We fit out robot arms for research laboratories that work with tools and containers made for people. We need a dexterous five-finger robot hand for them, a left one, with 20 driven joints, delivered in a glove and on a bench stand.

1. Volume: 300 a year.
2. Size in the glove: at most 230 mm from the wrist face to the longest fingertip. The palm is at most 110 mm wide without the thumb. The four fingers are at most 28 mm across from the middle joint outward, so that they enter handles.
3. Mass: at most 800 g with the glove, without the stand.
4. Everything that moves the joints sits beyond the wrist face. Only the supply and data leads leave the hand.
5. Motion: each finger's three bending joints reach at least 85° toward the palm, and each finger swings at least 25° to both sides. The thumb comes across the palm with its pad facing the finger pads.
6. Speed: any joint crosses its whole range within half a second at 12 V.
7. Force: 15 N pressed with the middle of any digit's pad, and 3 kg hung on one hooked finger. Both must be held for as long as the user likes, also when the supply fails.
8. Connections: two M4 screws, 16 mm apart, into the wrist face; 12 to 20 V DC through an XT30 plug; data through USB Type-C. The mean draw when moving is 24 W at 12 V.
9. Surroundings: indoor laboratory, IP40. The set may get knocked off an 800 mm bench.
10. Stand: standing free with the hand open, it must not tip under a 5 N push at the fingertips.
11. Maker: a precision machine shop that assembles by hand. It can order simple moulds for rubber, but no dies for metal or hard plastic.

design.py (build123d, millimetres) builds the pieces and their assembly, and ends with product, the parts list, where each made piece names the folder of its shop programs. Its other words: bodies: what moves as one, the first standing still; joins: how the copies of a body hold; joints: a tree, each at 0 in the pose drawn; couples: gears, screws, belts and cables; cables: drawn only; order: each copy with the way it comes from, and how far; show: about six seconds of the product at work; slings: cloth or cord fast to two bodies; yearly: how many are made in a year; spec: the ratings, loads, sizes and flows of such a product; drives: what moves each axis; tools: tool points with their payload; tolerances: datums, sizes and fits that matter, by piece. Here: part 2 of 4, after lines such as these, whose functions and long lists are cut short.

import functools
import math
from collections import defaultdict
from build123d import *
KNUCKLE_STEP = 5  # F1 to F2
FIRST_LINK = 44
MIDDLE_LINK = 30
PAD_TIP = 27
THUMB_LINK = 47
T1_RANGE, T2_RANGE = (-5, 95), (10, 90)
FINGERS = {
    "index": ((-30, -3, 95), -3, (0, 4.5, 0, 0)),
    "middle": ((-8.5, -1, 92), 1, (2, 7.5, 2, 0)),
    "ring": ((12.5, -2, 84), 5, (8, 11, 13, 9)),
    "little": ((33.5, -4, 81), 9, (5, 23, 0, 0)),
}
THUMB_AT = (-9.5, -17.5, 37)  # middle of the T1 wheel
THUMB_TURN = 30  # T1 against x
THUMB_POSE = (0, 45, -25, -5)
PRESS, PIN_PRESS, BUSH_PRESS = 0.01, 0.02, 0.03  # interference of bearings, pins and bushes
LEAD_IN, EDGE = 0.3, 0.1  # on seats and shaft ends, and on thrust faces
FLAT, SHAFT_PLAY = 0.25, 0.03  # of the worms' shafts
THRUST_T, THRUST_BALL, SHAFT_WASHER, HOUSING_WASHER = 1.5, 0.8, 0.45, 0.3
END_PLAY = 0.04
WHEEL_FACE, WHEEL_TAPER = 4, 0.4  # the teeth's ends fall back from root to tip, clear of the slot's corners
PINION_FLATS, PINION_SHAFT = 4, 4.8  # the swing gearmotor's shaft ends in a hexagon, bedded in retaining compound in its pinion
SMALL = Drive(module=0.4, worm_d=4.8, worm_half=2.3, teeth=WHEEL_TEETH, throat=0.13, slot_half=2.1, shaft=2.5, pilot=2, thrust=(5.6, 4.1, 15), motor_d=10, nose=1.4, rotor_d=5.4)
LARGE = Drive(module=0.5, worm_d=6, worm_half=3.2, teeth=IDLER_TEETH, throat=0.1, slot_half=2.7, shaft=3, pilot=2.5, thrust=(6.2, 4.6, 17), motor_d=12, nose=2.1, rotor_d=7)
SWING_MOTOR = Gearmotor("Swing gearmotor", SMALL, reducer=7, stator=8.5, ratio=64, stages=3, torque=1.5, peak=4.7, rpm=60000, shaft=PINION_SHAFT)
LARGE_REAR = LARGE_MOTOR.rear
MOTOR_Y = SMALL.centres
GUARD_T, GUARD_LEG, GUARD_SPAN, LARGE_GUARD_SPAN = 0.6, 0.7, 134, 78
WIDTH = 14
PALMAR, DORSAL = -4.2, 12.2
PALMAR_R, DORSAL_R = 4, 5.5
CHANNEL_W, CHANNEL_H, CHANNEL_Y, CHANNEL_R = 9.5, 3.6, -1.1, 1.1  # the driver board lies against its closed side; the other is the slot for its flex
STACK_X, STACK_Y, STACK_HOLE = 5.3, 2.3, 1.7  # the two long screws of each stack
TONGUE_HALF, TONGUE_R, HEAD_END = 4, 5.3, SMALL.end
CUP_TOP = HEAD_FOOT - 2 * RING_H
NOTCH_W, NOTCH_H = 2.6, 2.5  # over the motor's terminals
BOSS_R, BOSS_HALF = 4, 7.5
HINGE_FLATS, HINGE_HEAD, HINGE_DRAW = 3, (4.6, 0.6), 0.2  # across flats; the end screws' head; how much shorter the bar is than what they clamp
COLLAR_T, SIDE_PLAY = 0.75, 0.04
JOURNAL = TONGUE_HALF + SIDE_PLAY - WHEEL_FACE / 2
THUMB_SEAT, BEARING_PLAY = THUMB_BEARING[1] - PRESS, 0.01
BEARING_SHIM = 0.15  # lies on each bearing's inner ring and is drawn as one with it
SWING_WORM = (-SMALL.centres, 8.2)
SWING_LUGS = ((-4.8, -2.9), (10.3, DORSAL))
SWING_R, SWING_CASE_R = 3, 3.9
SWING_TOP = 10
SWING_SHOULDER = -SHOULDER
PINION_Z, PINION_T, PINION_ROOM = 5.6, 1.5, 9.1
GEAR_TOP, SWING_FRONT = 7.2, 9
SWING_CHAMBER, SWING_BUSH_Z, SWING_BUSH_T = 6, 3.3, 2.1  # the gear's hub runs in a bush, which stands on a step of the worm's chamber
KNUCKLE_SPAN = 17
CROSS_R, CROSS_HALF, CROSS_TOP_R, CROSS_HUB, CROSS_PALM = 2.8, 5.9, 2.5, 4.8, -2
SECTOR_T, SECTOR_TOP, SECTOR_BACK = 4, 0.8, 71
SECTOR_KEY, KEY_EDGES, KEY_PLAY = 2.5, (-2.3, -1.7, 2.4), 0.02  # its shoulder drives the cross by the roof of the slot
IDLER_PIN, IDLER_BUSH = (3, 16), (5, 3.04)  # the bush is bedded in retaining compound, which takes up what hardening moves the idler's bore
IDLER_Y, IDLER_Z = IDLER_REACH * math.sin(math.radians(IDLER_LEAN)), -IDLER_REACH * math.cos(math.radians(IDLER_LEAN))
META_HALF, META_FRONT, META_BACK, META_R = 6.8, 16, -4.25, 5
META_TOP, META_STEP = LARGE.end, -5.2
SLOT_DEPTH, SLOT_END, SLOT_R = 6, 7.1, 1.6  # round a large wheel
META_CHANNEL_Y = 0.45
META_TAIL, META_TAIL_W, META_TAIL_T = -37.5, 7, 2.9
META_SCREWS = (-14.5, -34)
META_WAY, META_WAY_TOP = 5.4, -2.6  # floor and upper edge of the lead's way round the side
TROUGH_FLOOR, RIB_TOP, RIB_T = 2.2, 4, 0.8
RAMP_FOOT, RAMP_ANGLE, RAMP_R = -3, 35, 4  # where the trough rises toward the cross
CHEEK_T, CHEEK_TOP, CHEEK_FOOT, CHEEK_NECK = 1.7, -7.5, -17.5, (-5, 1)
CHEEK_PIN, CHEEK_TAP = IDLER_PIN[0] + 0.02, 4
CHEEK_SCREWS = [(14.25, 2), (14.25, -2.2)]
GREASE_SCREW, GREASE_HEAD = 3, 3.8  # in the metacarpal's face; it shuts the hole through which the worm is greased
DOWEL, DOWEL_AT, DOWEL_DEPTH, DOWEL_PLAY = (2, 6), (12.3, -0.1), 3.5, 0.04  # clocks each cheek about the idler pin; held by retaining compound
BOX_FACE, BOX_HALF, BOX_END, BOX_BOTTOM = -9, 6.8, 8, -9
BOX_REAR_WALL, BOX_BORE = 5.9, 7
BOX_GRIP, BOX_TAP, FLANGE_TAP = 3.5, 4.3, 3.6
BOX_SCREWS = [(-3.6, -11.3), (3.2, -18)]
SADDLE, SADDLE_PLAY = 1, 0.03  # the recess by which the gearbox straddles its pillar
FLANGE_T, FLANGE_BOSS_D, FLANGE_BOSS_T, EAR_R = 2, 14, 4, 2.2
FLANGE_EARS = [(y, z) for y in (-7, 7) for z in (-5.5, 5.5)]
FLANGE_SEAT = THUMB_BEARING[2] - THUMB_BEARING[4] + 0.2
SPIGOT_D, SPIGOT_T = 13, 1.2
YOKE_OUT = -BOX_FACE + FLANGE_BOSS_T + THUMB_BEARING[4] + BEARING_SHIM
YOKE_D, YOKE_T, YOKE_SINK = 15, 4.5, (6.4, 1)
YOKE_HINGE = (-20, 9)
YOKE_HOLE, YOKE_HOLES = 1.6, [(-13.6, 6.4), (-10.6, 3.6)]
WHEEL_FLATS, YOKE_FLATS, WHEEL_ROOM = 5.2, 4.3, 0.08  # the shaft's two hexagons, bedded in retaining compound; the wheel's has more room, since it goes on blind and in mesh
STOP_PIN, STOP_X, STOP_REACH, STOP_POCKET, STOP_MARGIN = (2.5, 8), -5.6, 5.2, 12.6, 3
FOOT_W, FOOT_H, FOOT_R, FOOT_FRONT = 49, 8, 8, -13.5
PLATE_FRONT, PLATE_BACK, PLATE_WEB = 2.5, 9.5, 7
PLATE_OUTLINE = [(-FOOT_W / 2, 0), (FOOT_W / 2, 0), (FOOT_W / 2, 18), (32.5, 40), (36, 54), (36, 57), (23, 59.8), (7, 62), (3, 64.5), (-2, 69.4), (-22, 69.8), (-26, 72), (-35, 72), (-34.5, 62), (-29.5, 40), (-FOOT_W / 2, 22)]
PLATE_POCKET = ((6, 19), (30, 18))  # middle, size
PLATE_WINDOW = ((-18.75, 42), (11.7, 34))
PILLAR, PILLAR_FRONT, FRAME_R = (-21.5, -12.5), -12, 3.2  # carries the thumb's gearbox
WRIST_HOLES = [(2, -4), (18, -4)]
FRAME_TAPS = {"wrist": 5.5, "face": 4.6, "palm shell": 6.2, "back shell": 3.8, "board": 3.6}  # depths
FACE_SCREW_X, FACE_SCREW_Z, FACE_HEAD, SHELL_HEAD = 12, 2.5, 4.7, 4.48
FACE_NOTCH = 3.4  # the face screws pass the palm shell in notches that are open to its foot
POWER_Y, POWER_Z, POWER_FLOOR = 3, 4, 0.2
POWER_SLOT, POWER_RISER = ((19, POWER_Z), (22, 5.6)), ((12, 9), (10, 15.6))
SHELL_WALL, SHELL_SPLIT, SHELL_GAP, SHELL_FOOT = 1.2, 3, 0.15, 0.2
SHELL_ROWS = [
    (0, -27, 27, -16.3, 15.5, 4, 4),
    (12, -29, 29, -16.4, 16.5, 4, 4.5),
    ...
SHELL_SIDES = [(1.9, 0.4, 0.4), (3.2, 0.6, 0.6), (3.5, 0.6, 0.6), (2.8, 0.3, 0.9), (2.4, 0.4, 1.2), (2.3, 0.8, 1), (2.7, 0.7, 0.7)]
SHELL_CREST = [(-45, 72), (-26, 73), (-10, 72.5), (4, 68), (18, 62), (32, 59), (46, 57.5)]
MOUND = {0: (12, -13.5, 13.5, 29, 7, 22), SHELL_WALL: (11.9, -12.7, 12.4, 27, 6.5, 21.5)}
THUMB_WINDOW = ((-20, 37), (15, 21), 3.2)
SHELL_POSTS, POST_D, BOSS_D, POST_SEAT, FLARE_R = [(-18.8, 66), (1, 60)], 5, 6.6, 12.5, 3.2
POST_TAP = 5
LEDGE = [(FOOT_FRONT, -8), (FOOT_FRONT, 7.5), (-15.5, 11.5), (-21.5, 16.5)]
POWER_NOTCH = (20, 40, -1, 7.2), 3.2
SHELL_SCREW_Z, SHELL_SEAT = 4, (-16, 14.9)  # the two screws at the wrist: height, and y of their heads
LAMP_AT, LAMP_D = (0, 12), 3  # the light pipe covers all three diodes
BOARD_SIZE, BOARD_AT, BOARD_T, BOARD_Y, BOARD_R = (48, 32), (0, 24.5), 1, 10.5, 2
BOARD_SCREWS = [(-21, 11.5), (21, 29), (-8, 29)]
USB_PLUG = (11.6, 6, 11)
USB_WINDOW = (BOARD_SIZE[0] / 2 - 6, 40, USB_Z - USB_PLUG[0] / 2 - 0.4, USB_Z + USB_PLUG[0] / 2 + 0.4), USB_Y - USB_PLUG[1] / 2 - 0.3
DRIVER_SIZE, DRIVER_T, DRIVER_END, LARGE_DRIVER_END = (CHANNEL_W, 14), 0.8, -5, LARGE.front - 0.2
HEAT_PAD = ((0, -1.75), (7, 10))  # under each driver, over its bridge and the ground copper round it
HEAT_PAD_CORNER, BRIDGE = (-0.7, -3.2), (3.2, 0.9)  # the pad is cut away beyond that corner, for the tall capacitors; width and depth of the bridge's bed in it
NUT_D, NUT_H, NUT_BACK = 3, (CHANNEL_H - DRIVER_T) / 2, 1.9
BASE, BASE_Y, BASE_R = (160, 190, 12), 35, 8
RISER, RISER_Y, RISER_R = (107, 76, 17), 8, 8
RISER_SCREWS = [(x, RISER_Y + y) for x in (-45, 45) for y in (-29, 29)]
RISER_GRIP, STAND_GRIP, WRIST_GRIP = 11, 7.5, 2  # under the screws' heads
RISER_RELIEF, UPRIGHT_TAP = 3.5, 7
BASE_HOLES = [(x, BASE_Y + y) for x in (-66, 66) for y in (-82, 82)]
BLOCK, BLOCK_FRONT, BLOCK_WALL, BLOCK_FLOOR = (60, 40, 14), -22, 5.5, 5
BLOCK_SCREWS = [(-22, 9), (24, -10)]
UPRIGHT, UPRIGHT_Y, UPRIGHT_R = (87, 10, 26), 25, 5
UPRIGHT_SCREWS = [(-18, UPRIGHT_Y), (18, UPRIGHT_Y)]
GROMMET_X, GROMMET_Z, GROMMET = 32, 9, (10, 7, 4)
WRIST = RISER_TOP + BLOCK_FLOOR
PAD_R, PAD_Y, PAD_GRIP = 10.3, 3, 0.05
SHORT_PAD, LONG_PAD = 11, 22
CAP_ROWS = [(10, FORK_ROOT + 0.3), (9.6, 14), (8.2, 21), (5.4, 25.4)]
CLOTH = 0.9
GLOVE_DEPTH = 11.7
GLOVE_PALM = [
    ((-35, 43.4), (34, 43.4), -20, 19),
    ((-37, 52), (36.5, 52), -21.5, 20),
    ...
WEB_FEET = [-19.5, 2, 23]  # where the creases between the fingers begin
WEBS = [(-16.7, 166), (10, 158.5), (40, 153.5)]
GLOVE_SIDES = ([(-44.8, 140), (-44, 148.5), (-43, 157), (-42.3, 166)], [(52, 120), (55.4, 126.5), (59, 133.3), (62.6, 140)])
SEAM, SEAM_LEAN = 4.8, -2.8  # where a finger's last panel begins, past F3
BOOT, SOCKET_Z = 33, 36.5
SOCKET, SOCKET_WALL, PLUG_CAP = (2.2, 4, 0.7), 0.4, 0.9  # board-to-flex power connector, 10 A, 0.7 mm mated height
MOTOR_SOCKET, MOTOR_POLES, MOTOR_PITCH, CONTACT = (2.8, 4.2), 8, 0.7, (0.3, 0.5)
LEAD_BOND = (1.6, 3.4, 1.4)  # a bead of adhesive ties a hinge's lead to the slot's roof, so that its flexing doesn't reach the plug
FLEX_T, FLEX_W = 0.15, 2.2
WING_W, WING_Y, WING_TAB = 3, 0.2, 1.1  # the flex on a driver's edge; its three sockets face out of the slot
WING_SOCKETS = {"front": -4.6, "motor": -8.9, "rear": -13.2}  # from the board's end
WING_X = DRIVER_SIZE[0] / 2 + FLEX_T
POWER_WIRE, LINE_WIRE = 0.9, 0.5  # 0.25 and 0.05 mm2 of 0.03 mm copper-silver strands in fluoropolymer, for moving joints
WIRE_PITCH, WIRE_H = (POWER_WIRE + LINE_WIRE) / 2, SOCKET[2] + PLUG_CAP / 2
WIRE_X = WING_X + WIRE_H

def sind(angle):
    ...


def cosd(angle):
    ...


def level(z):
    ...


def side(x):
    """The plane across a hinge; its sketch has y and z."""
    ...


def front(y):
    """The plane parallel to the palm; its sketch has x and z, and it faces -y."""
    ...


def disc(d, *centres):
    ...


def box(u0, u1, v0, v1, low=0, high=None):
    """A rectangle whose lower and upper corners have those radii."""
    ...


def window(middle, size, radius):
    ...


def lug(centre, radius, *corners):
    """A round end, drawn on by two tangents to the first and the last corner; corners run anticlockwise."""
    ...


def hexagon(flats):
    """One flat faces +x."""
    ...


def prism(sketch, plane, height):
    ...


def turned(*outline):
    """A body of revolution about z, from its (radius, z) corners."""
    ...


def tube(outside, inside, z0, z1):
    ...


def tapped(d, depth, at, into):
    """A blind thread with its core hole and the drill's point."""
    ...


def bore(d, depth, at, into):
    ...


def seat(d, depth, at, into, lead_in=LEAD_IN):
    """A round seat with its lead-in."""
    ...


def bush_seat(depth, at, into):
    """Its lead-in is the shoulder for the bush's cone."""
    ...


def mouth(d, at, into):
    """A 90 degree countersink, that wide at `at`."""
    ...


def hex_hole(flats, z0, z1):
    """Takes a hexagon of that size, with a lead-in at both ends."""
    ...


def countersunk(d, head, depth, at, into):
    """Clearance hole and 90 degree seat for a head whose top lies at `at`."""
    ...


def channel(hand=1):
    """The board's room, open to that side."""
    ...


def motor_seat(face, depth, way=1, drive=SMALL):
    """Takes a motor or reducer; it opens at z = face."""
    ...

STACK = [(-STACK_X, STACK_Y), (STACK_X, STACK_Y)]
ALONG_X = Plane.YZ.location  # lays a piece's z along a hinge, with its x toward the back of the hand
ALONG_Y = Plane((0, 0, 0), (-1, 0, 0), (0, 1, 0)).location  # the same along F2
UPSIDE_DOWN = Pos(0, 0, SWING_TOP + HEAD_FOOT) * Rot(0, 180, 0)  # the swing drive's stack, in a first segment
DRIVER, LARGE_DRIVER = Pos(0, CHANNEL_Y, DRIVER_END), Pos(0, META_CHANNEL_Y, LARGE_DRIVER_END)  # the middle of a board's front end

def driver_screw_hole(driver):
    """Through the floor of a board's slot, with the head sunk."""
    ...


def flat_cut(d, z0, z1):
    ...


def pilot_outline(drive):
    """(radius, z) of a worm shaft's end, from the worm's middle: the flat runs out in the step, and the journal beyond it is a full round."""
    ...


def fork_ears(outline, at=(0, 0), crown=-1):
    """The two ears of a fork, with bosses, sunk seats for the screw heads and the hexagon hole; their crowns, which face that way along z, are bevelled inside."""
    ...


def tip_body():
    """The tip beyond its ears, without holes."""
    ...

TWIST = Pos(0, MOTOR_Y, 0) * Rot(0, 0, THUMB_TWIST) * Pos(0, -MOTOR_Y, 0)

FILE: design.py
# ================================================================ Knuckle
def make_swing_head():
    """The root of a finger: two lugs round the cross, the swing worm's case and the spur pair's room. The hinge is y."""
    (palm0, palm1), (back0, back1) = SWING_LUGS
    with BuildPart() as part:
        extrude(level(-HEAD_END) * disc(2 * SWING_CASE_R, SWING_WORM), HEAD_END + SWING_SHOULDER)
        extrude(level(-HEAD_END) * box(-SMALL.slot_floor, 0, 0, DORSAL), HEAD_END + SWING_SHOULDER, mode=Mode.SUBTRACT)
        extrude(level(-HEAD_END) * box(SWING_WORM[0], -SMALL.slot_floor, back0, SWING_WORM[1] + SWING_CASE_R), HEAD_END + SWING_SHOULDER)
        extrude(front(back0) * box(-SMALL.slot_floor, 0, -BOSS_R, SWING_SHOULDER), back1 - back0, dir=(0, 1, 0))
        for y0, y1 in SWING_LUGS:
            extrude(front(y0) * box(-BOSS_R, BOSS_R, -BOSS_R, SWING_SHOULDER, BOSS_R - 0.01, 0), y1 - y0, dir=(0, 1, 0))
        extrude(level(SWING_SHOULDER) * box(-WIDTH / 2, WIDTH / 2, palm0, back1, SWING_R), SWING_TOP - SWING_SHOULDER)
        extrude(level(SWING_SHOULDER) * disc(2 * SWING_CASE_R, SWING_WORM), SWING_TOP - SWING_SHOULDER)
        add(motor_seat(SWING_TOP, SWING_TOP - SWING_FRONT, -1), mode=Mode.SUBTRACT)
        extrude(level(PINION_Z - 0.1) * disc(PINION_ROOM, (0, MOTOR_Y)), SWING_TOP, mode=Mode.SUBTRACT)
        extrude(level(-SMALL.seat) * disc(SWING_CHAMBER, SWING_WORM), SWING_TOP, mode=Mode.SUBTRACT)
        extrude(level(SWING_BUSH_Z) * disc(SMALL.chamber_d, SWING_WORM), SWING_TOP, mode=Mode.SUBTRACT)
        extrude(disc(SMALL.spigot_d, SWING_WORM), -HEAD_END, mode=Mode.SUBTRACT)
        extrude(level(SWING_SHOULDER) * channel(-1), SWING_TOP, mode=Mode.SUBTRACT)  # the swing drive's slot
        extrude(level(SWING_SHOULDER) * disc(STACK_HOLE, *STACK), SWING_TOP, mode=Mode.SUBTRACT)
        add([bush_seat(3, (0, palm0, 0), (0, 1, 0)), bush_seat(3, (0, back1, 0), (0, -1, 0))], mode=Mode.SUBTRACT)
        add(driver_screw_hole(UPSIDE_DOWN * DRIVER), mode=Mode.SUBTRACT)
    return part.part


CROSS_FRONT, CROSS_BACK = SWING_LUGS[0][0] - SIDE_PLAY + JOURNAL, SWING_WORM[1] - WHEEL_FACE / 2
CROSS_END = KNUCKLE_SPAN / 2 + SIDE_PLAY - JOURNAL


def make_knuckle_cross():
    """F1 is x; F2 is y, one knuckle step higher."""
    top = (0, KNUCKLE_STEP)
    with BuildPart() as part:
        extrude(side(0) * box(-CROSS_R, CROSS_R, -CROSS_R, 2 * KNUCKLE_STEP, CROSS_R - 0.01, 0), CROSS_HALF, both=True)
        extrude(side(0) * box(-CROSS_R, CROSS_PALM, 0.9, 2 * KNUCKLE_STEP), CROSS_HALF, both=True, mode=Mode.SUBTRACT)
        extrude(front(0) * lug(top, CROSS_TOP_R, (-CROSS_HALF, CROSS_R), (-CROSS_HALF, -CROSS_R), (CROSS_HALF, -CROSS_R), (CROSS_HALF, CROSS_R)), WIDTH, both=True, mode=Mode.INTERSECT)
        extrude(side(0) * disc(CROSS_HUB), CROSS_END, both=True)
        extrude(front(0) * disc(2 * CROSS_TOP_R, top), CROSS_BACK, dir=(0, 1, 0))
        extrude(front(0) * disc(CROSS_HUB, top), -CROSS_FRONT)
        extrude(front(0) * box(-SECTOR_T / 2 - 0.05, SECTOR_T / 2 + 0.05, -WIDTH, SECTOR_KEY + KEY_PLAY, 0, 0), WIDTH, both=True, mode=Mode.SUBTRACT)
        add(ALONG_X * hex_hole(HINGE_FLATS, -CROSS_END, CROSS_END), mode=Mode.SUBTRACT)
        add(Pos(0, 0, KNUCKLE_STEP) * ALONG_Y * hex_hole(HINGE_FLATS, CROSS_FRONT, CROSS_BACK), mode=Mode.SUBTRACT)
    return part.part


def on_cheek(y, z):
    """A place on the metacarpal's side, as the cheek has it."""
    return IDLER_Y - y, IDLER_Z + z


def make_knuckle_cheek():
    """Lies flat: x is toward the back of the hand, y toward the fingertip, and F1 is z."""
    palm, back = IDLER_Y - META_FRONT, IDLER_Y + IDLER_PIN[0]
    with BuildPart() as part:
        extrude(lug((0, 0), BOSS_R, (CHEEK_NECK[0], CHEEK_TOP), (CHEEK_NECK[1], CHEEK_TOP)), CHEEK_T)
        extrude(box(palm, back, CHEEK_FOOT, CHEEK_TOP, 1.5, 2.5), CHEEK_T)
        fillet([e for e in part.edges().filter_by(Axis.Z) if abs(e.center().Y - CHEEK_TOP) < 0.01 and CHEEK_NECK[0] - 0.1 < e.center().X < CHEEK_NECK[1] + 0.1], 1.6)
        add([bush_seat(CHEEK_T / 2, (0, 0, z), (0, 0, way)) for z, way in ((0, 1), (CHEEK_T, -1))], mode=Mode.SUBTRACT)
        for hole in (disc(CHEEK_PIN, on_cheek(0, 0)), disc(DOWEL[0] + DOWEL_PLAY, on_cheek(*DOWEL_AT)), disc(1.8, *[on_cheek(*at) for at in CHEEK_SCREWS])):
            extrude(hole, CHEEK_T, mode=Mode.SUBTRACT)
    return part.part


def large_bores():
    """Seat and worm chamber of a large drive, and the board's pocket, which is open to one side, with the hole for its screw."""
    with BuildPart() as part:
        add(motor_seat(LARGE_REAR, LARGE.front - LARGE_REAR, 1, LARGE))
        extrude(level(LARGE_REAR) * disc(LARGE.chamber_d, (0, LARGE.centres)), LARGE.seat - LARGE_REAR)
        extrude(disc(LARGE.spigot_d, (0, LARGE.centres)), BOX_END)
        extrude(side(-CHANNEL_W / 2) * box(META_CHANNEL_Y - CHANNEL_H / 2, META_CHANNEL_Y + CHANNEL_H / 2, LARGE_REAR, LARGE.front + 0.4, 0, SLOT_R), WIDTH)
        add(driver_screw_hole(LARGE_DRIVER))
    return part.part


GREASE_AT = (0, META_FRONT, DOWEL_AT[1])


def trough(floor):
    """Seen from the side: open to the back and upward, with a ramp toward the knuckle."""
    rise = META_TOP + SLOT_R - floor
    with BuildSketch() as sketch:
        with BuildLine():
            Polyline((-META_FRONT, floor), (RAMP_FOOT, floor), (RAMP_FOOT + rise * cosd(RAMP_ANGLE) / sind(RAMP_ANGLE), floor + rise), (-META_FRONT, floor + rise), close=True)
        make_face()
        fillet(sketch.vertices().group_by(Axis.Y)[0].sort_by(Axis.X)[-1], RAMP_R)
    return sketch.sketch


def make_metacarpal():
    with BuildPart() as part:
        extrude(level(LARGE_REAR) * box(-META_HALF, META_HALF, META_BACK, META_FRONT, 0, META_R), META_STEP - LARGE_REAR)
        with BuildSketch(side(0)):
            add(disc(2 * (LARGE.guard_r + GUARD_T)))
            add(box(-META_FRONT, META_FRONT, META_TOP, META_FRONT), mode=Mode.SUBTRACT)
            add(box(0, META_FRONT, META_STEP, META_TOP))
        extrude(amount=META_HALF, both=True)
        chamfer(part.edges().filter_by(Axis.X).group_by(Axis.Z)[-1].sort_by(Axis.Y)[-1], 1.5)
        extrude(front(META_BACK) * box(-META_TAIL_W / 2, META_TAIL_W / 2, META_TAIL, LARGE_REAR, 2, 0), META_TAIL_T, dir=(0, 1, 0))
        add(large_bores(), mode=Mode.SUBTRACT)
        extrude(side(META_WAY) * box(-META_FRONT, META_CHANNEL_Y + CHANNEL_H / 2, LARGE.front - 2 * SLOT_R, META_WAY_TOP, 0, SLOT_R), WIDTH, mode=Mode.SUBTRACT)
        extrude(front(SLOT_DEPTH) * box(-LARGE.slot_half, LARGE.slot_half, -SLOT_END, 2 * META_TOP, SLOT_R, 0), META_FRONT, mode=Mode.SUBTRACT)
        for x, floor in ((0, RIB_TOP), (LARGE.slot_half + RIB_T, TROUGH_FLOOR)):
            extrude(side(x) * trough(floor), WIDTH, dir=(1, 0, 0), mode=Mode.SUBTRACT)
        for hole in (disc(IDLER_PIN[0] - PIN_PRESS), disc(DOWEL[0], DOWEL_AT)):
            extrude(side(0) * hole, WIDTH, both=True, mode=Mode.SUBTRACT)
        add([tapped(1.6, CHEEK_TAP, (hand * META_HALF, y, z), (-hand, 0, 0)) for y, z in CHEEK_SCREWS for hand in (-1, 1)], mode=Mode.SUBTRACT)
        extrude(front(META_BACK) * disc(2, *[(0, z) for z in META_SCREWS]), META_TAIL_T + 0.2, dir=(0, 1, 0), mode=Mode.SUBTRACT)
        add([bore(2, META_FRONT - LARGE.centres, GREASE_AT, (0, -1, 0)), mouth(GREASE_HEAD, GREASE_AT, (0, -1, 0))], mode=Mode.SUBTRACT)
    return part.part


# ================================================================ Thumb base
def stop_pocket():
    """What the stop pin sweeps; T1 turns it from +x toward +y."""
    with BuildSketch() as sketch:
        Circle(STOP_POCKET / 2)
        for angle, way in ((T1_RANGE[0] - STOP_MARGIN, -1), (T1_RANGE[1] + STOP_MARGIN, 1)):
            add(Rot(0, 0, angle) * box(-WIDTH, WIDTH, way * STOP_PIN[0] / 2, way * WIDTH), mode=Mode.SUBTRACT)
        fillet([v for v in sketch.vertices() if math.hypot(v.X, v.Y) > STOP_POCKET / 2 - 0.01 and min(abs(v.X), abs(v.Y)) > 0.01], CHANNEL_R)
    return sketch.sketch


def make_thumb_gearbox():
    with BuildPart() as part:
        extrude(level(LARGE_REAR) * box(-BOX_HALF, BOX_HALF, BOX_BOTTOM, LARGE.centres + BOX_HALF, 0, BOX_HALF - 0.01), META_TOP - LARGE_REAR)
        extrude(side(BOX_FACE) * box(BOX_BOTTOM, -BOX_BOTTOM, -BOX_END, BOX_END, 0, 2), BOX_REAR_WALL - BOX_FACE)
        extrude(side(BOX_REAR_WALL) * box(BOX_BOTTOM, -BOX_BOTTOM - 2, LARGE.front + 0.8, BOX_END), WIDTH, mode=Mode.SUBTRACT)
        add(large_bores(), mode=Mode.SUBTRACT)
        extrude(front(SLOT_DEPTH) * box(-LARGE.slot_half, LARGE.slot_half, -SLOT_END, SLOT_END, SLOT_R), META_FRONT, mode=Mode.SUBTRACT)
        add(seat(THUMB_SEAT, BOX_REAR_WALL, (BOX_REAR_WALL, 0, 0), (-1, 0, 0)), mode=Mode.SUBTRACT)
        extrude(side(0) * disc(BOX_BORE), -WIDTH, mode=Mode.SUBTRACT)
        extrude(side(STOP_X + STOP_PIN[0] / 2 + LEAD_IN) * stop_pocket(), -WIDTH, mode=Mode.SUBTRACT)
        add(seat(SPIGOT_D, SPIGOT_T + 0.2, (BOX_FACE, 0, 0), (1, 0, 0)), mode=Mode.SUBTRACT)
        add([tapped(1.6, FLANGE_TAP, (BOX_FACE, y, z), (1, 0, 0)) for y, z in FLANGE_EARS], mode=Mode.SUBTRACT)
        saddle = box(PILLAR[0] - SADDLE_PLAY, PILLAR[1] + SADDLE_PLAY, PILLAR_FRONT - SLOT_R, WIDTH, SLOT_R, 0)
        add(GEARBOX.inverse() * prism(saddle, level(PILLAR_TOP), -2 * SADDLE), mode=Mode.SUBTRACT)
        add([tapped(2, BOX_TAP, (x, BOX_BOTTOM + SADDLE, z), (0, 1, 0)) for x, z in BOX_SCREWS], mode=Mode.SUBTRACT)
    return part.part


def make_thumb_flange():
    """Its seat is z = 0, and the bearing goes in from +z."""
    with BuildPart() as part:
        with BuildSketch() as plate:
            Circle(FLANGE_BOSS_D / 2 + 0.5)
            add(disc(2 * EAR_R, *FLANGE_EARS))
            fillet([v for v in plate.vertices() if abs(math.hypot(v.X, v.Y) - FLANGE_BOSS_D / 2 - 0.5) < 0.01 and abs(v.Y) > 0.1], 2.2)
        extrude(amount=FLANGE_T)
        extrude(disc(FLANGE_BOSS_D), FLANGE_BOSS_T)
        extrude(disc(SPIGOT_D - 0.03), -SPIGOT_T)
        add(seat(THUMB_SEAT, FLANGE_SEAT, (0, 0, FLANGE_BOSS_T), (0, 0, -1)), mode=Mode.SUBTRACT)
        extrude(disc(BOX_BORE), FLANGE_BOSS_T, both=True, mode=Mode.SUBTRACT)
        extrude(disc(1.8, *FLANGE_EARS), FLANGE_T, mode=Mode.SUBTRACT)
    return part.part


def make_thumb_yoke():
    """T1 is z; T2 lies along x."""
    with BuildPart() as part:
        extrude(disc(YOKE_D), YOKE_T)
        extrude(box(-WIDTH / 2, WIDTH / 2, -YOKE_D / 2, 0), YOKE_T)
        add(fork_ears(lug(YOKE_HINGE, BOSS_R, (-YOKE_D / 2, 0), (-2, 0), (-2, YOKE_T)), YOKE_HINGE, 1))
        extrude(side(0) * disc(YOKE_HOLE, *YOKE_HOLES), WIDTH, both=True, mode=Mode.SUBTRACT)
        extrude(level(YOKE_T) * disc(YOKE_SINK[0]), -YOKE_SINK[1], mode=Mode.SUBTRACT)
        add(Rot(0, 0, 90) * hex_hole(YOKE_FLATS, 0, YOKE_T - YOKE_SINK[1]), mode=Mode.SUBTRACT)
    return part.part


# ================================================================ Palm
def metacarpal_place(name):
    """F1 of that finger, from the wrist face."""
    at, fan, _ = FINGERS[name]
    return Pos(*at) * Rot(0, fan, 0)


IDLER = Pos(0, IDLER_Y, IDLER_Z) * Rot(0, 0, 180)
THUMB_BASE = Pos(*THUMB_AT) * Rot(0, 0, THUMB_TURN)
GEARBOX = THUMB_BASE * Rot(90, 0, 0)
PILLAR_TOP = THUMB_AT[2] + BOX_BOTTOM + SADDLE
SEAT_GRIP, BOX_SCREW = 1.5, 25
HARNESS_D, HARNESS_HOLES, THUMB_HOLE = 5, ("ring", "little"), (-2.6, 44.5)  # pass the digits' plugs; the other two go through the window
HARNESS_Z = LARGE_REAR - 2.8


def point(place, x=0, y=0, z=0):
    return (place * Pos(x, y, z)).position


def way(place, x, y, z):
    return point(place, x, y, z) - place.position


def harness_hole(name):
    at = point(metacarpal_place(name) * IDLER, WIRE_X, 0, HARNESS_Z)
    return (round(at.X, 1), round(at.Z, 1))


def foot_and_pillar():
    with BuildPart() as part:
        with BuildSketch(front(PLATE_FRONT)) as pillar:
            Polygon((-FOOT_W, 0), (0, 0), (0, FOOT_H), (PILLAR[1], FOOT_H), (PILLAR[1], PILLAR_TOP), (PILLAR[0], PILLAR_TOP), (PILLAR[0], FOOT_H), (-FOOT_W, FOOT_H), align=None)
            fillet([v for v in pillar.vertices() if v.X in PILLAR and v.Y == FOOT_H], FRAME_R)
        extrude(amount=PLATE_FRONT - PILLAR_FRONT)
        foot = box(-FOOT_W / 2, FOOT_W / 2, FOOT_FRONT, PLATE_BACK, FOOT_R, 0)
        extrude(foot, PILLAR_TOP, mode=Mode.INTERSECT)
        extrude(foot, FOOT_H)
    return part.part

def make_palm_frame():
    with BuildPart() as part:
        with BuildSketch(front(PLATE_BACK)):
            Polygon(*PLATE_OUTLINE, align=None)
        extrude(amount=PLATE_BACK - PLATE_FRONT)
        extrude(front(PLATE_WEB) * window(*PLATE_POCKET, FRAME_R), WIDTH, mode=Mode.SUBTRACT)
        extrude(front(PLATE_BACK) * window(*PLATE_WINDOW, 2.5), WIDTH, mode=Mode.SUBTRACT)
        add(foot_and_pillar())
        extrude(front(PLATE_BACK) * disc(4, *BOARD_SCREWS), PLATE_BACK - BOARD_Y)
        for name in FINGERS:
            bed = metacarpal_place(name) * IDLER
            add(bed * prism(box(-META_HALF - 0.03, META_HALF + 0.03, LARGE_REAR - 2.5, 0, 2.1, 0), front(META_BACK), -WIDTH), mode=Mode.SUBTRACT)
            add(bed * prism(box(-META_TAIL_W / 2 - 0.3, META_TAIL_W / 2 + 0.3, META_TAIL - 0.5, 0, 2.1, 0), front(META_BACK), -WIDTH), mode=Mode.SUBTRACT)
            for z in META_SCREWS:
                add([bed * bore(2.2, WIDTH, (0, META_BACK, z), (0, -1, 0)), bed * bore(4.4, WIDTH, (0, META_BACK - SEAT_GRIP, z), (0, -1, 0))], mode=Mode.SUBTRACT)
        extrude(front(PLATE_BACK) * disc(HARNESS_D, THUMB_HOLE, *map(harness_hole, HARNESS_HOLES)), PLATE_BACK, mode=Mode.SUBTRACT)
        extrude(front(PLATE_BACK) * disc(2.2, *SHELL_POSTS), PLATE_BACK, mode=Mode.SUBTRACT)
        add([tapped(2, FRAME_TAPS["board"], (x, BOARD_Y, z), (0, -1, 0)) for x, z in BOARD_SCREWS], mode=Mode.SUBTRACT)
        for x, z in BOX_SCREWS:
            at = point(GEARBOX, x, 0, z)
            add([bore(2.2, PILLAR_TOP, (at.X, at.Y, 0), (0, 0, 1)), bore(4.2, PILLAR_TOP + BOX_GRIP - BOX_SCREW, (at.X, at.Y, 0), (0, 0, 1))], mode=Mode.SUBTRACT)
        add([tapped(4, FRAME_TAPS["wrist"], (x, y, 0), (0, 0, 1)) for x, y in WRIST_HOLES], mode=Mode.SUBTRACT)
        add([tapped(2.5, FRAME_TAPS["face"], (x, FOOT_FRONT, FACE_SCREW_Z), (0, 1, 0)) for x in (-FACE_SCREW_X, FACE_SCREW_X)], mode=Mode.SUBTRACT)
        add([tapped(2, FRAME_TAPS["palm shell"], (0, FOOT_FRONT, SHELL_SCREW_Z), (0, 1, 0)), tapped(2, FRAME_TAPS["back shell"], (0, PLATE_BACK, SHELL_SCREW_Z), (0, -1, 0))], mode=Mode.SUBTRACT)
        extrude(front(PLATE_BACK) * window(*POWER_SLOT, 2.1), PLATE_BACK - POWER_FLOOR, mode=Mode.SUBTRACT)
        extrude(front(PLATE_BACK) * window(*POWER_RISER, 2.1), PLATE_BACK - POWER_FLOOR, mode=Mode.SUBTRACT)
    return part.part


def girth(left, right, y_front, y_back, full, middle, count=32, swell=None):
    """A closed section through two (x, z) points, between a front and a back; `full` is 2 for an ellipse, more for squarer sides."""
    centre, reach, points = Vector(left[0] + right[0], 0, left[1] + right[1]) / 2, Vector(right[0] - left[0], 0, right[1] - left[1]) / 2, []
    for k in range(count):
        c, s = math.cos(2 * math.pi * k / count), math.sin(2 * math.pi * k / count)
        power = full[0] + (full[1] - full[0]) * (c + 1) / 2
        r = (abs(c) ** power + abs(s) ** power) ** (-1 / power)
        at = centre + reach * (r * c) + Vector(0, middle + r * s * (y_back - middle if s > 0 else middle - y_front), 0)
        points.append(at - Vector(0, swell(at.X, at.Z) if swell and s < 0 else 0, 0))
    return Wire([Edge.make_spline(points, periodic=True, parameters=list(range(count + 1)))])


def mound(wall):
    height, crest, near, far, level_half, run = MOUND[wall]
    fade = lambda part: (1 + math.cos(math.pi * min(max(part, 0), 1))) / 2
    return lambda x, z: height * fade((crest - x) / near if x < crest else (x - crest) / far) * fade((abs(z - THUMB_AT[2]) - level_half) / run)


def shell_row(z, table):
    """Between the table's rows, which lie at the shell's heights, on a smooth curve."""
    weights = [math.prod((z - other[0]) / (row[0] - other[0]) for other in SHELL_ROWS if other is not row) for row in SHELL_ROWS]
    return [sum(w * value for w, value in zip(weights, column)) for column in zip(*table)]


@functools.cache
def shell_body(wall, palm=False):
    """The palm's outside, or with a wall the room in it. palm: with the swelling and the thick sides of the palm shell."""
    sections = []
    for z in range(-5 * bool(wall), SHELL_ROWS[-1][0] + 3, 4):
        _, x0, x1, y0, y1, *full = shell_row(z, SHELL_ROWS)
        sides, *fuller = shell_row(z, SHELL_SIDES) if wall and palm else (wall, 0, 0)
        full = [n + more for n, more in zip(full, fuller)]
        sections.append(girth((x0 + sides, z), (x1 - sides, z), y0 + wall, y1 - wall, full, SHELL_SPLIT, 72, palm and mound(wall)))
    return Solid.make_loft(sections)


def with_posts(room, d, spots, top, way):
    """The room in a shell, less round posts that stand on its floor up to y = top, with a fillet at the root."""
    with BuildPart() as part:
        add(room)
        add([bore(d, 40, (x, top, z), (0, way, 0)) for x, z in spots], mode=Mode.SUBTRACT)
        on_post = lambda edge: any(all(abs(math.hypot((edge @ t).X - x, (edge @ t).Z - z) - d / 2) < 0.01 and ((edge @ t).Y - top) * way > 1 for t in (0, 0.5, 1)) for x, z in spots)
        fillet([edge for edge in part.edges() if on_post(edge)], FLARE_R)
    return part.part


def shell_limits(y0, y1):
    """Between the wrist and the crest under the knuckles."""
    with BuildSketch() as sketch:
        with BuildLine():
            Spline(*SHELL_CREST)
            Polyline(SHELL_CREST[-1], (SHELL_CREST[-1][0], SHELL_FOOT), (SHELL_CREST[0][0], SHELL_FOOT), SHELL_CREST[0])
        make_face()
    return prism(sketch.sketch, front(y1), y1 - y0)


def make_palm_shell():
    with BuildSketch() as ledge:  # seat of the frame's foot
        Polygon(*LEDGE, (LEDGE[-1][0], LEDGE[0][1]), align=None)
    with BuildPart() as part:
        add(shell_body(0, True))
        add(with_posts(shell_body(SHELL_WALL, True), POST_D, SHELL_POSTS, PLATE_FRONT, -1) - prism(ledge.sketch, side(-FOOT_W), 2 * FOOT_W), mode=Mode.SUBTRACT)
        add(shell_limits(-50, SHELL_SPLIT), mode=Mode.INTERSECT)
        add([tapped(2, POST_TAP, (x, PLATE_FRONT, z), (0, -1, 0)) for x, z in SHELL_POSTS], mode=Mode.SUBTRACT)
        extrude(front(-8) * window(*THUMB_WINDOW), 30, mode=Mode.SUBTRACT)
        with BuildSketch(front(0)):
            with GridLocations(2 * FACE_SCREW_X, 0, 2, 1):
                SlotCenterToCenter(2 * FACE_SCREW_Z, FACE_NOTCH, rotation=90)
        extrude(amount=30, mode=Mode.SUBTRACT)
        add(countersunk(2, SHELL_HEAD, 5, (0, SHELL_SEAT[0], SHELL_SCREW_Z), (0, 1, 0)), mode=Mode.SUBTRACT)
        extrude(front(SHELL_SPLIT) * box(*POWER_NOTCH[0]), POWER_NOTCH[1], mode=Mode.SUBTRACT)
    return part.part


def make_back_shell():
    with BuildPart() as part:
        add(shell_body(0))
        add(with_posts(shell_body(SHELL_WALL), BOSS_D, [*SHELL_POSTS, (0, SHELL_SCREW_Z)], PLATE_BACK, 1), mode=Mode.SUBTRACT)
        add(shell_limits(SHELL_SPLIT + SHELL_GAP, 50), mode=Mode.INTERSECT)
        for x, z in SHELL_POSTS:
            add([bore(2.2, 30, (x, PLATE_BACK, z), (0, 1, 0)), bore(4.2, 30, (x, POST_SEAT, z), (0, 1, 0))], mode=Mode.SUBTRACT)
        add(countersunk(2, SHELL_HEAD, 8, (0, SHELL_SEAT[1], SHELL_SCREW_Z), (0, -1, 0)), mode=Mode.SUBTRACT)
        extrude(front(PLATE_BACK) * disc(LAMP_D + 0.05, LAMP_AT), -WIDTH, mode=Mode.SUBTRACT)
        extrude(front(SHELL_SPLIT) * box(*POWER_NOTCH[0]), -POWER_NOTCH[1], mode=Mode.SUBTRACT)
        extrude(front(USB_WINDOW[1]) * box(*USB_WINDOW[0], 2), -WIDTH, mode=Mode.SUBTRACT)
    return part.part


def make_main_board():
    with BuildPart() as part:
        extrude(window((0, 0), BOARD_SIZE, BOARD_R), BOARD_T)
        extrude(disc(2.2, *[(BOARD_AT[0] - x, z - BOARD_AT[1]) for x, z in BOARD_SCREWS]), BOARD_T, mode=Mode.SUBTRACT)
    return part.part


def make_driver_board():
    with BuildPart() as part:
        extrude(window((0, 0), DRIVER_SIZE, 0), DRIVER_T)
    return part.part


# ================================================================ Stand
def make_base_plate():
    with BuildPart() as part:
        extrude(window((0, BASE_Y), BASE[:2], BASE_R), BASE[2])
        extrude(disc(6.6, *BASE_HOLES), BASE[2], mode=Mode.SUBTRACT)
        extrude(disc(5, *RISER_SCREWS), BASE[2], mode=Mode.SUBTRACT)
        extrude(disc(8, *BLOCK_SCREWS), BASE[2], mode=Mode.SUBTRACT)
    return part.part


def make_riser_plate():
    with BuildPart() as part:
        extrude(window((0, RISER_Y), RISER[:2], RISER_R), RISER[2])
        extrude(disc(5.5, *RISER_SCREWS), RISER[2], mode=Mode.SUBTRACT)
        extrude(level(RISER_GRIP) * disc(10, *RISER_SCREWS), RISER[2], mode=Mode.SUBTRACT)
        extrude(disc(4.5, *BLOCK_SCREWS, *UPRIGHT_SCREWS), RISER[2], mode=Mode.SUBTRACT)
        extrude(disc(8, *BLOCK_SCREWS, *UPRIGHT_SCREWS), RISER[2] - STAND_GRIP, mode=Mode.SUBTRACT)
        extrude(level(RISER[2]) * disc(8, *WRIST_HOLES), -RISER_RELIEF, mode=Mode.SUBTRACT)
    return part.part


def make_wrist_block():
    floor = BLOCK_FLOOR
    with BuildPart() as part:
        extrude(box(-BLOCK[0] / 2, BLOCK[0] / 2, BLOCK_FRONT, BLOCK_FRONT + BLOCK[1], 1), BLOCK[2])
        extrude(level(floor) * box(-BLOCK[0], BLOCK[0], BLOCK_FRONT + BLOCK_WALL, BLOCK[1]), BLOCK[2], mode=Mode.SUBTRACT)
        extrude(disc(4, *BLOCK_SCREWS), floor, mode=Mode.SUBTRACT)
        extrude(disc(4.5, *WRIST_HOLES), floor, mode=Mode.SUBTRACT)
        extrude(disc(8, *WRIST_HOLES), floor - WRIST_GRIP, mode=Mode.SUBTRACT)
        add([countersunk(2.5, FACE_HEAD, BLOCK_WALL, (x, BLOCK_FRONT, floor + FACE_SCREW_Z), (0, 1, 0)) for x in (-FACE_SCREW_X, FACE_SCREW_X)], mode=Mode.SUBTRACT)
    return part.part


def make_upright():
    with BuildPart() as part:
        extrude(front(0) * box(-UPRIGHT[0] / 2, UPRIGHT[0] / 2, 0, UPRIGHT[2], 0, UPRIGHT_R), UPRIGHT[1] / 2, both=True)
        extrude(front(0) * disc(GROMMET[1], (-GROMMET_X, GROMMET_Z), (GROMMET_X, GROMMET_Z)), UPRIGHT[1], both=True, mode=Mode.SUBTRACT)
        add([tapped(4, UPRIGHT_TAP, (x, 0, 0), (0, 0, 1)) for x, _ in UPRIGHT_SCREWS], mode=Mode.SUBTRACT)
    return part.part


# ================================================================ Pads
def pad_outline(length):
    return [(PAD_R - 0.5, 0), (PAD_R, length / 2), (PAD_R - 0.5, length)]


def pad_core():
    """The segment's section, a little small so that the pad grips and holds the plugs in their slot."""
    return box(PAD_GRIP - WIDTH / 2, WIDTH / 2 - PAD_GRIP, PALMAR + PAD_GRIP, DORSAL - PAD_GRIP, PALMAR_R, DORSAL_R)


def pad(length):
    with BuildPart() as part:
        add(Pos(0, PAD_Y + 0.3, 0) * turned((0, 0), *pad_outline(length), (0, length)))
        extrude(pad_core(), length, mode=Mode.SUBTRACT)
    return part.part


def make_short_pad():
    return pad(SHORT_PAD)


def make_long_pad():
    return pad(LONG_PAD)


def cap_body():
    with BuildPart() as part:
        with BuildSketch(Plane.XZ):
            with BuildLine():
                Spline(*CAP_ROWS, (0, PAD_TIP), tangents=((-0.03, 1), (-1, 0)))
                Polyline((0, PAD_TIP), (0, CAP_ROWS[0][1]), CAP_ROWS[0])
            make_face()
        revolve(axis=Axis.Z)
    return Pos(0, PAD_Y, 0) * part.part


def make_fingertip_cap():
    with BuildPart() as part:
        add(cap_body())
        add(tip_body(), mode=Mode.SUBTRACT)
    return part.part


# ================================================================ Bought parts
END_BELL, ENCODER_T, AIR_GAP, UNIT_PLAY = 1, 1, 0.15, 0.04
ROTOR_SHAFT, SUN_D, SUN_T, RING_GEAR, KEY_SOCKET = 1.5, 2.4, 1.6, 0.8, (0.9, 1)


def gearmotor_case(motor):
    """Steel can with the winding, the rotor's bearings, its Hall encoder and a thermistor; then ring gear and nose. Its face is z = 0."""
    drive, back, joint = motor.drive, -motor.length, -motor.reducer
    r, nose, room = drive.motor_d / 2, drive.chamber_d / 2 - 0.03, drive.rotor_d / 2 + AIR_GAP
    hole, bearing_bore, floor = motor.shaft / 2, (ROTOR_SHAFT + UNIT_PLAY) / 2, back + ENCODER_T + END_BELL
    return turned((0, back), (r - 2 * EDGE, back), (r, back + 2 * EDGE), (r, 0), (nose, 0), (nose, drive.nose), (hole, drive.nose), (hole, -RING_GEAR), (r - RING_GEAR, -RING_GEAR), (r - RING_GEAR, joint),
                  (bearing_bore, joint), (bearing_bore, joint - END_BELL), (room, joint - END_BELL), (room, floor), (bearing_bore, floor), (bearing_bore, floor - END_BELL), (0, floor - END_BELL))


def gearmotor_rotor(motor):
    """With the first sun gear, as the motor's maker fits it."""
    r, shaft, joint, tail = motor.drive.rotor_d / 2, ROTOR_SHAFT / 2, -motor.reducer, ENCODER_T + UNIT_PLAY - motor.length
    a, b, sun = tail + END_BELL, joint - END_BELL - UNIT_PLAY, joint + EDGE
    return turned((0, tail), (shaft, tail), (shaft, a), (r, a), (r, b), (shaft, b), (shaft, sun), (SUN_D / 2, sun), (SUN_D / 2, sun + SUN_T), (0, sun + SUN_T))


def gearmotor_output(motor):
    """Planet carriers and the shaft. A worm's shaft has a flat, and ends in a round pilot with a hexagon socket, by which a key turns a dead joint."""
    drive, joint, top = motor.drive, -motor.reducer, -RING_GEAR - UNIT_PLAY
    r, shaft, sun = drive.motor_d / 2 - 1, (motor.shaft - SHAFT_PLAY) / 2, SUN_D / 2 + 0.2
    if motor is SWING_MOTOR:
        stub = SWING_FRONT - PINION_Z
        end = [(shaft, stub - LEAD_IN), (shaft - LEAD_IN, stub)]
    else:
        end = [(radius, z - drive.front) for radius, z in pilot_outline(drive)]
    with BuildPart() as part:
        add(turned((0, joint + SUN_T + 0.4), (sun, joint + SUN_T + 0.4), (sun, joint + 0.2), (r, joint + 0.2), (r, top), (shaft, top), *end, (0, end[-1][1])))
        if motor is SWING_MOTOR:
            extrude(level(stub) * (disc(2 * motor.shaft) - hexagon(PINION_FLATS)), -PINION_T, mode=Mode.SUBTRACT)
        else:
            add(flat_cut(drive.shaft, -drive.front - drive.worm_half - 2 * EDGE, end[-1][1]), mode=Mode.SUBTRACT)
            extrude(level(end[-1][1]) * hexagon(KEY_SOCKET[0]), -KEY_SOCKET[1], mode=Mode.SUBTRACT)
    return part.part


def shaft_washer(drive):
    """Of a thrust bearing; it lies on the worm's end."""
    return tube(drive.ball_circle + THRUST_BALL - EDGE, drive.shaft, -END_PLAY / 2, SHAFT_WASHER - END_PLAY / 2)


def housing_washer(drive):
    """The bearing's other washer; its balls are drawn as a ring on it"""
    hole, near, far, face = drive.guide_d / 2 + 0.02, (drive.ball_circle - THRUST_BALL) / 2, (drive.ball_circle + THRUST_BALL) / 2, THRUST_T - HOUSING_WASHER
    return turned((hole, THRUST_T), (hole, face), (near, face), (near, SHAFT_WASHER), (far, SHAFT_WASHER), (far, face), (drive.thrust_d / 2, face), (drive.thrust_d / 2, THRUST_T))


def ring_magnet(size):
    return tube(*size[:2], 0, size[2])


def bearing_outer(size):
    """Flanged; the flange bears on z = 0 and the ring lies below it."""
    hole, outside, width, flange, lip = size
    race, foot = (hole + outside) / 4 + 0.15, lip - width
    return turned((race, foot), (outside / 2, foot), (outside / 2, 0), (flange / 2, 0), (flange / 2, lip), (race, lip))


def bearing_inner(size):
    hole, outside, width, _, lip = size
    race, foot, shoulder = (hole + outside) / 4 + 0.13, lip - width, hole / 2 + 0.5
    return turned((hole / 2, foot), (shoulder, foot), (shoulder, foot + 0.3), (race, foot + 0.3), (race, lip - 0.3), (shoulder, lip - 0.3), (shoulder, lip + BEARING_SHIM), (hole / 2, lip + BEARING_SHIM))


def dowel_pin(d, length):
    return turned((0, 0), (d / 2 - LEAD_IN, 0), (d / 2, LEAD_IN), (d / 2, length - LEAD_IN), (d / 2 - LEAD_IN, length), (0, length))


def screw(d, length, head, height, key=0):
    """A round head over z = 0, with a hexagon socket or else a cross recess."""
    with BuildPart() as part:
        add(turned((0, -length), (0.38 * d, -length), (d / 2, 0.12 * d - length), (d / 2, 0), (head / 2, 0), (head / 2, 0.7 * height), (head / 2 - 0.3 * height, height), (0, height)))
        extrude(level(height) * recess(d, key), -0.6 * height, mode=Mode.SUBTRACT)
    return part.part


def flat_head_screw(d, length, head, key=0):
    with BuildPart() as part:
        add(turned((0, -length), (0.4 * d, -length), (d / 2, 0.1 * d - length), (d / 2, (d - head) / 2), (head / 2, 0), (0, 0)))
        extrude(recess(d, key), -0.4 * d, mode=Mode.SUBTRACT)
    return part.part


def recess(d, key):
    with BuildSketch() as sketch:
        if key:
            RegularPolygon(key / 2, 6, major_radius=False)
        else:
            Rectangle(d, d / 4)
            Rectangle(d / 4, d)
    return sketch.sketch


def plug_tongue(grip=0):
    """Keyed by one corner; on a socket's frame."""
    w, length = (v / 2 - SOCKET_WALL + grip for v in SOCKET[:2])
    with BuildSketch() as sketch:
        Rectangle(2 * w, 2 * length)
        chamfer(sketch.vertices().group_by(Axis.Y)[0].sort_by(Axis.X)[0], SOCKET_WALL)
    return prism(sketch.sketch, level(SOCKET[2]), 2 * EDGE - SOCKET[2])


def make_digit_socket():
    """Stands on z = 0; its plug's wires leave toward +y."""
    with BuildPart() as part:
        extrude(window((0, 0), SOCKET[:2], 0), SOCKET[2])
        add(plug_tongue(), mode=Mode.SUBTRACT)
    return part.part


def make_digit_plug():
    """The wires' ends are potted in its cap."""
    with BuildPart() as part:
        extrude(level(SOCKET[2]) * window((0, 0), (2 * WIRE_PITCH + POWER_WIRE + EDGE, SOCKET[1]), 0), PLUG_CAP)
        add(plug_tongue(PRESS))
    return part.part


def motor_tongue(grip=0):
    """Keyed by one corner, with its contacts in two rows; on a socket's frame."""
    w, length = (v / 2 - SOCKET_WALL for v in MOTOR_SOCKET)
    with BuildSketch() as sketch:
        Rectangle(2 * w - 2 * EDGE, 2 * length)
        chamfer(sketch.vertices().group_by(Axis.Y)[0].sort_by(Axis.X)[0], LEAD_IN)
        with GridLocations(2 * w - CONTACT[0], MOTOR_PITCH, 2, MOTOR_POLES // 2):
            Rectangle(CONTACT[0] + 2 * grip, CONTACT[1])
    return prism(sketch.sketch, Plane.XY, SOCKET[2] - EDGE)


def wing_socket(which):
    """On a driver's frame, whose origin is the middle of the board's front end."""
    return Plane((WING_X, WING_Y, WING_SOCKETS[which]), (0, -1 if which == "rear" else 1, 0), (1, 0, 0)).location


def make_driver_flex():
    """Soldered along the board's edge before the board goes in. It joins the two lead sockets, and takes the motor's plug between them."""
    edge, back = DRIVER_SIZE[0] / 2, WING_SOCKETS["rear"] - SOCKET[1] / 2 - EDGE
    with BuildPart() as part:
        extrude(side(edge) * box(WING_Y - WING_W / 2, WING_Y + WING_W / 2, back, 0), FLEX_T)
        extrude(front(-DRIVER_T / 2) * box(edge - WING_TAB, edge, -DRIVER_SIZE[1], 0), FLEX_T)
        add([wing_socket("front") * make_digit_socket(), wing_socket("motor") * motor_tongue(PRESS), wing_socket("rear") * make_digit_socket()])
    return part.part


def motor_flex(skin, motor_y, fold, inner, tail=0):
    """Phases, encoder and thermistor of one motor, on its driver's frame: from the plug out of the slot, along the housing at x = skin, and in at z = fold to the terminals."""
    z, half, cap, wall = WING_SOCKETS["motor"], FLEX_W / 2, WING_X + SOCKET[2], CHANNEL_H / 2 - FLEX_T
    with BuildPart() as part:
        extrude(side(WING_X) * window((WING_Y, z), MOTOR_SOCKET, 0), SOCKET[2] + 2 * FLEX_T)
        add(wing_socket("motor") * motor_tongue(), mode=Mode.SUBTRACT)
        extrude(side(cap) * box(WING_Y, wall, z - half, z + half), FLEX_T)
        extrude(front(wall) * box(cap, skin + FLEX_T, z - half, z + half), -FLEX_T)
        with BuildSketch(side(skin)):
            Polygon((wall, z + half), (wall, z - half), (motor_y - half, z - half), (motor_y - half, fold), (motor_y + half, fold), (motor_y + half, z + half), align=None)
        extrude(amount=FLEX_T)
        extrude(level(fold) * box(inner, skin + FLEX_T, motor_y - half, motor_y + half), -FLEX_T)
        if tail:
            extrude(side(inner) * box(motor_y - half, motor_y + half, fold - tail, fold), FLEX_T)
    return part.part


def make_motor_flex():
    """Soldered to the side of the can before the stack is closed; the cup's notch leaves the joints open."""
    return motor_flex(WIDTH / 2, MOTOR_Y - CHANNEL_Y, CUP_TOP - DRIVER_END, SMALL.motor_d / 2, NOTCH_H - LEAD_IN)


def make_large_motor_flex():
    """Soldered to the back of the can."""
    return motor_flex(META_HALF, LARGE.centres - META_CHANNEL_Y, LARGE_REAR - LARGE_DRIVER_END, LARGE.motor_d / 4)


def make_thermal_pad():
    """Leads a driver's heat into the wall of its channel. It is pressed onto the board with a flat platen, so that the bridge beds itself in it."""
    (x, y), (width, depth) = HEAT_PAD_CORNER, BRIDGE
    with BuildPart() as part:
        extrude(window(*HEAT_PAD, 0), -NUT_H)
        extrude(box(-WIDTH, x, -WIDTH, y), -NUT_H, mode=Mode.SUBTRACT)
        extrude(window((0, 0), (width, width), 0), -depth, mode=Mode.SUBTRACT)
    return part.part


def frame_pad(size):
    """A gap pad on the frame, as the main board squeezes it."""
    with BuildPart() as part:
        extrude(window((0, 0), size[:2], 0), size[2])
    return part.part


def make_lead_bond():
    """On a driver's frame, round the wires as they leave a plug."""
    across, deep, along = LEAD_BOND
    with BuildPart() as part:
        extrude(front(CHANNEL_H / 2) * window((WIRE_X, 0), (across, along), LEAD_IN), deep)
    return part.part


def make_usb_socket():
    """USB Type-C receptacle: the mouth is z = 0, 8.34 x 2.56."""
    with BuildPart() as part:
        extrude(window((0, 0), (8.94, 3.2), 1.2), -7.3)
        extrude(window((0, 0), (8.34, 2.56), 1.1), -6.3, mode=Mode.SUBTRACT)
    return part.part


def make_usb_plug():
    with BuildPart() as part:
        extrude(window((0, 0), (8.36, 2.58), 1.1), -6.2)
        extrude(window((0, 0), USB_PLUG[:2], 2.5), USB_PLUG[2])
        add(turned((0, 0), (2.8, 0), (2.8, USB_PLUG[2] + 9), (0, USB_PLUG[2] + 9)))
    return part.part


def make_power_boot():
    return turned((2.2, 0), (2.8, 0), (2.8, 11.5), (4.4, 11.5), (4.4, 22), (4.1, BOOT), (2.2, BOOT))


def make_power_plug():
    """XT30 pair, mated."""
    with BuildPart() as part:
        extrude(box(-5.1, 5.1, -2.6, 2.6, 0.8, 1.8), 11)
        extrude(level(11) * box(-4.2, 4.2, -2, 2, 0.8), 4)
    return part.part


def make_grommet():
    lip, hole, way_d = (d / 2 for d in GROMMET)
    half = UPRIGHT[1] / 2
    return turned((way_d, -half - 1.5), (lip - 0.8, -half - 1.5), (lip, -half), (hole, -half), (hole, half), (lip, half), (lip - 0.8, half + 1.5), (way_d, half + 1.5))


# ================================================================ Frames of the links, as the hand stands
HAND = Pos(0, 0, WRIST)


def finger_frames(name):
    f1, f2, f3, f4 = FINGERS[name][2]
    meta = HAND * metacarpal_place(name)
    cross = meta * Rot(f1, 0, 0)
    first = cross * Pos(0, 0, KNUCKLE_STEP) * Rot(0, f2, 0)
    middle = first * Pos(0, 0, FIRST_LINK) * Rot(f3, 0, 0)
    return meta, cross, first, middle, middle * Pos(0, 0, MIDDLE_LINK) * Rot(f4, 0, 0)


def thumb_frames():
    t1, t2, t3, t4 = THUMB_POSE
    yoke = HAND * THUMB_BASE * Rot(t1, 0, 0) * Plane((-YOKE_OUT, 0, 0), (0, 1, 0), (-1, 0, 0)).location
    first = yoke * Pos(0, *YOKE_HINGE) * Rot(t2, 0, 0)
    bend = first * Pos(0, 0, THUMB_LINK) * TWIST
    middle = bend * Rot(t3, 0, 0)
    return yoke, first, bend, middle, middle * Pos(0, 0, MIDDLE_LINK) * Rot(t4, 0, 0)


# ================================================================ The glove
# It is bought as one knit, and drawn as a panel for each joint that it spans
def hoop(centre, across, deep):
    points = [centre + across * cosd(a) + deep * sind(a) for a in range(0, 360, 30)]
    return Wire([Edge.make_spline(points, periodic=True, parameters=list(range(13)))])


def rail_hoop(left, right, depth):
    across = (Vector(right) - Vector(left)) / 2
    return Vector(left) + across, across, across.cross(Vector(0, 1, 0)).cross(across).normalized() * depth


def link_hoop(frame, z, left, right, slim=0):
    """A section round a link, so far to the left and right of its pads' axis as seen from the palm."""
    axis, back = way(frame, 0, 0, 1), way(frame, 0, 1, 0)
    across = Vector(0, 1, 0).cross(axis).normalized()
    lean = lambda v: v + axis * (v.dot(back) * SEAM_LEAN / GLOVE_DEPTH * (z == SEAM))
    return point(frame, 0, PAD_Y + 0.2, z) + across * ((right - left) / 2), lean(across * ((left + right) / 2)), lean(axis.cross(across) * (GLOVE_DEPTH + slim))


def dome(last, end):
    """Sections that round a sleeve off from its last one to the point `end`."""
    centre, across, deep = last
    return [(centre + (end - centre) * sind(a), across * cosd(a), deep * cosd(a)) for a in (30, 55, 72, 83)]


def even(rows, pitch=3):
    """The sections at even steps, on curves through the given ones."""
    steps = [math.hypot((b[0] - a[0]).length, b[1].length - a[1].length) for a, b in zip(rows, rows[1:])]
    rates = [[(v - u) / h for u, v in zip(a, b)] for a, b, h in zip(rows, rows[1:], steps)]
    slopes = [rates[0], *([(u * k + v * h) / (h + k) for u, v in zip(a, b)] for a, b, h, k in zip(rates, rates[1:], steps, steps[1:])), rates[-1]]
    out, count = [], round(sum(steps) / pitch)
    for i in range(count + 1):
        s, k = i * sum(steps) / count, 0
        while k < len(steps) - 1 and s > steps[k]:
            s, k = s - steps[k], k + 1
        t, h = s / steps[k], steps[k]
        out.append([a * ((1 + 2 * t) * (1 - t) ** 2) + p * (t * (1 - t) ** 2 * h) + b * (t * t * (3 - 2 * t)) + q * (t * t * (t - 1) * h) for a, b, p, q in zip(rows[k], rows[k + 1], slopes[k], slopes[k + 1])])
    return out


def tube_body(rows, wall=0, end=None, shut=False):
    """A loft through (centre, across, deep), domed to `end`; with a wall, the room inside it, which runs past an open end."""
    rows = [(c, a * (1 - wall / a.length), d * (1 - wall / d.length)) for c, a, d in rows]
    for k, near, past in ((0, 1, -wall if shut else wall / 3), (-1, -2, 0 if end else wall / 3)):
        rows[k] = (rows[k][0] + (rows[k][0] - rows[near][0]).normalized() * past, *rows[k][1:])
    if end:
        rows = even(rows + dome(rows[-1], end - (end - rows[-1][0]).normalized() * wall))
    return Solid.make_loft([hoop(*row) for row in rows])


def sleeve(rows, end=None):
    return tube_body(rows, 0, end) - tube_body(rows, CLOTH, end)


def glove_rails(k):
    """The two edges of the k-th finger's root, each as five (x, z) from the palm to the web."""
    (x0, z0), (x1, z1) = GLOVE_PALM[-1][:2]
    feet = [(x, z0 + (z1 - z0) * (x - x0) / (x1 - x0)) for x in WEB_FEET]
    creases = [[(f[0] + (w[0] - f[0]) * j / 4, f[1] + (w[1] - f[1]) * j / 4) for j in range(5)] for f, w in zip(feet, WEBS)]
    return [[(x0, z0), *GLOVE_SIDES[0]], *creases, [(x1, z1), *GLOVE_SIDES[1]]][k:k + 2]


def web_y(k):
    return point(finger_frames(list(FINGERS)[min(max(k, 0), 3)])[2], 0, PAD_Y, 32).Y
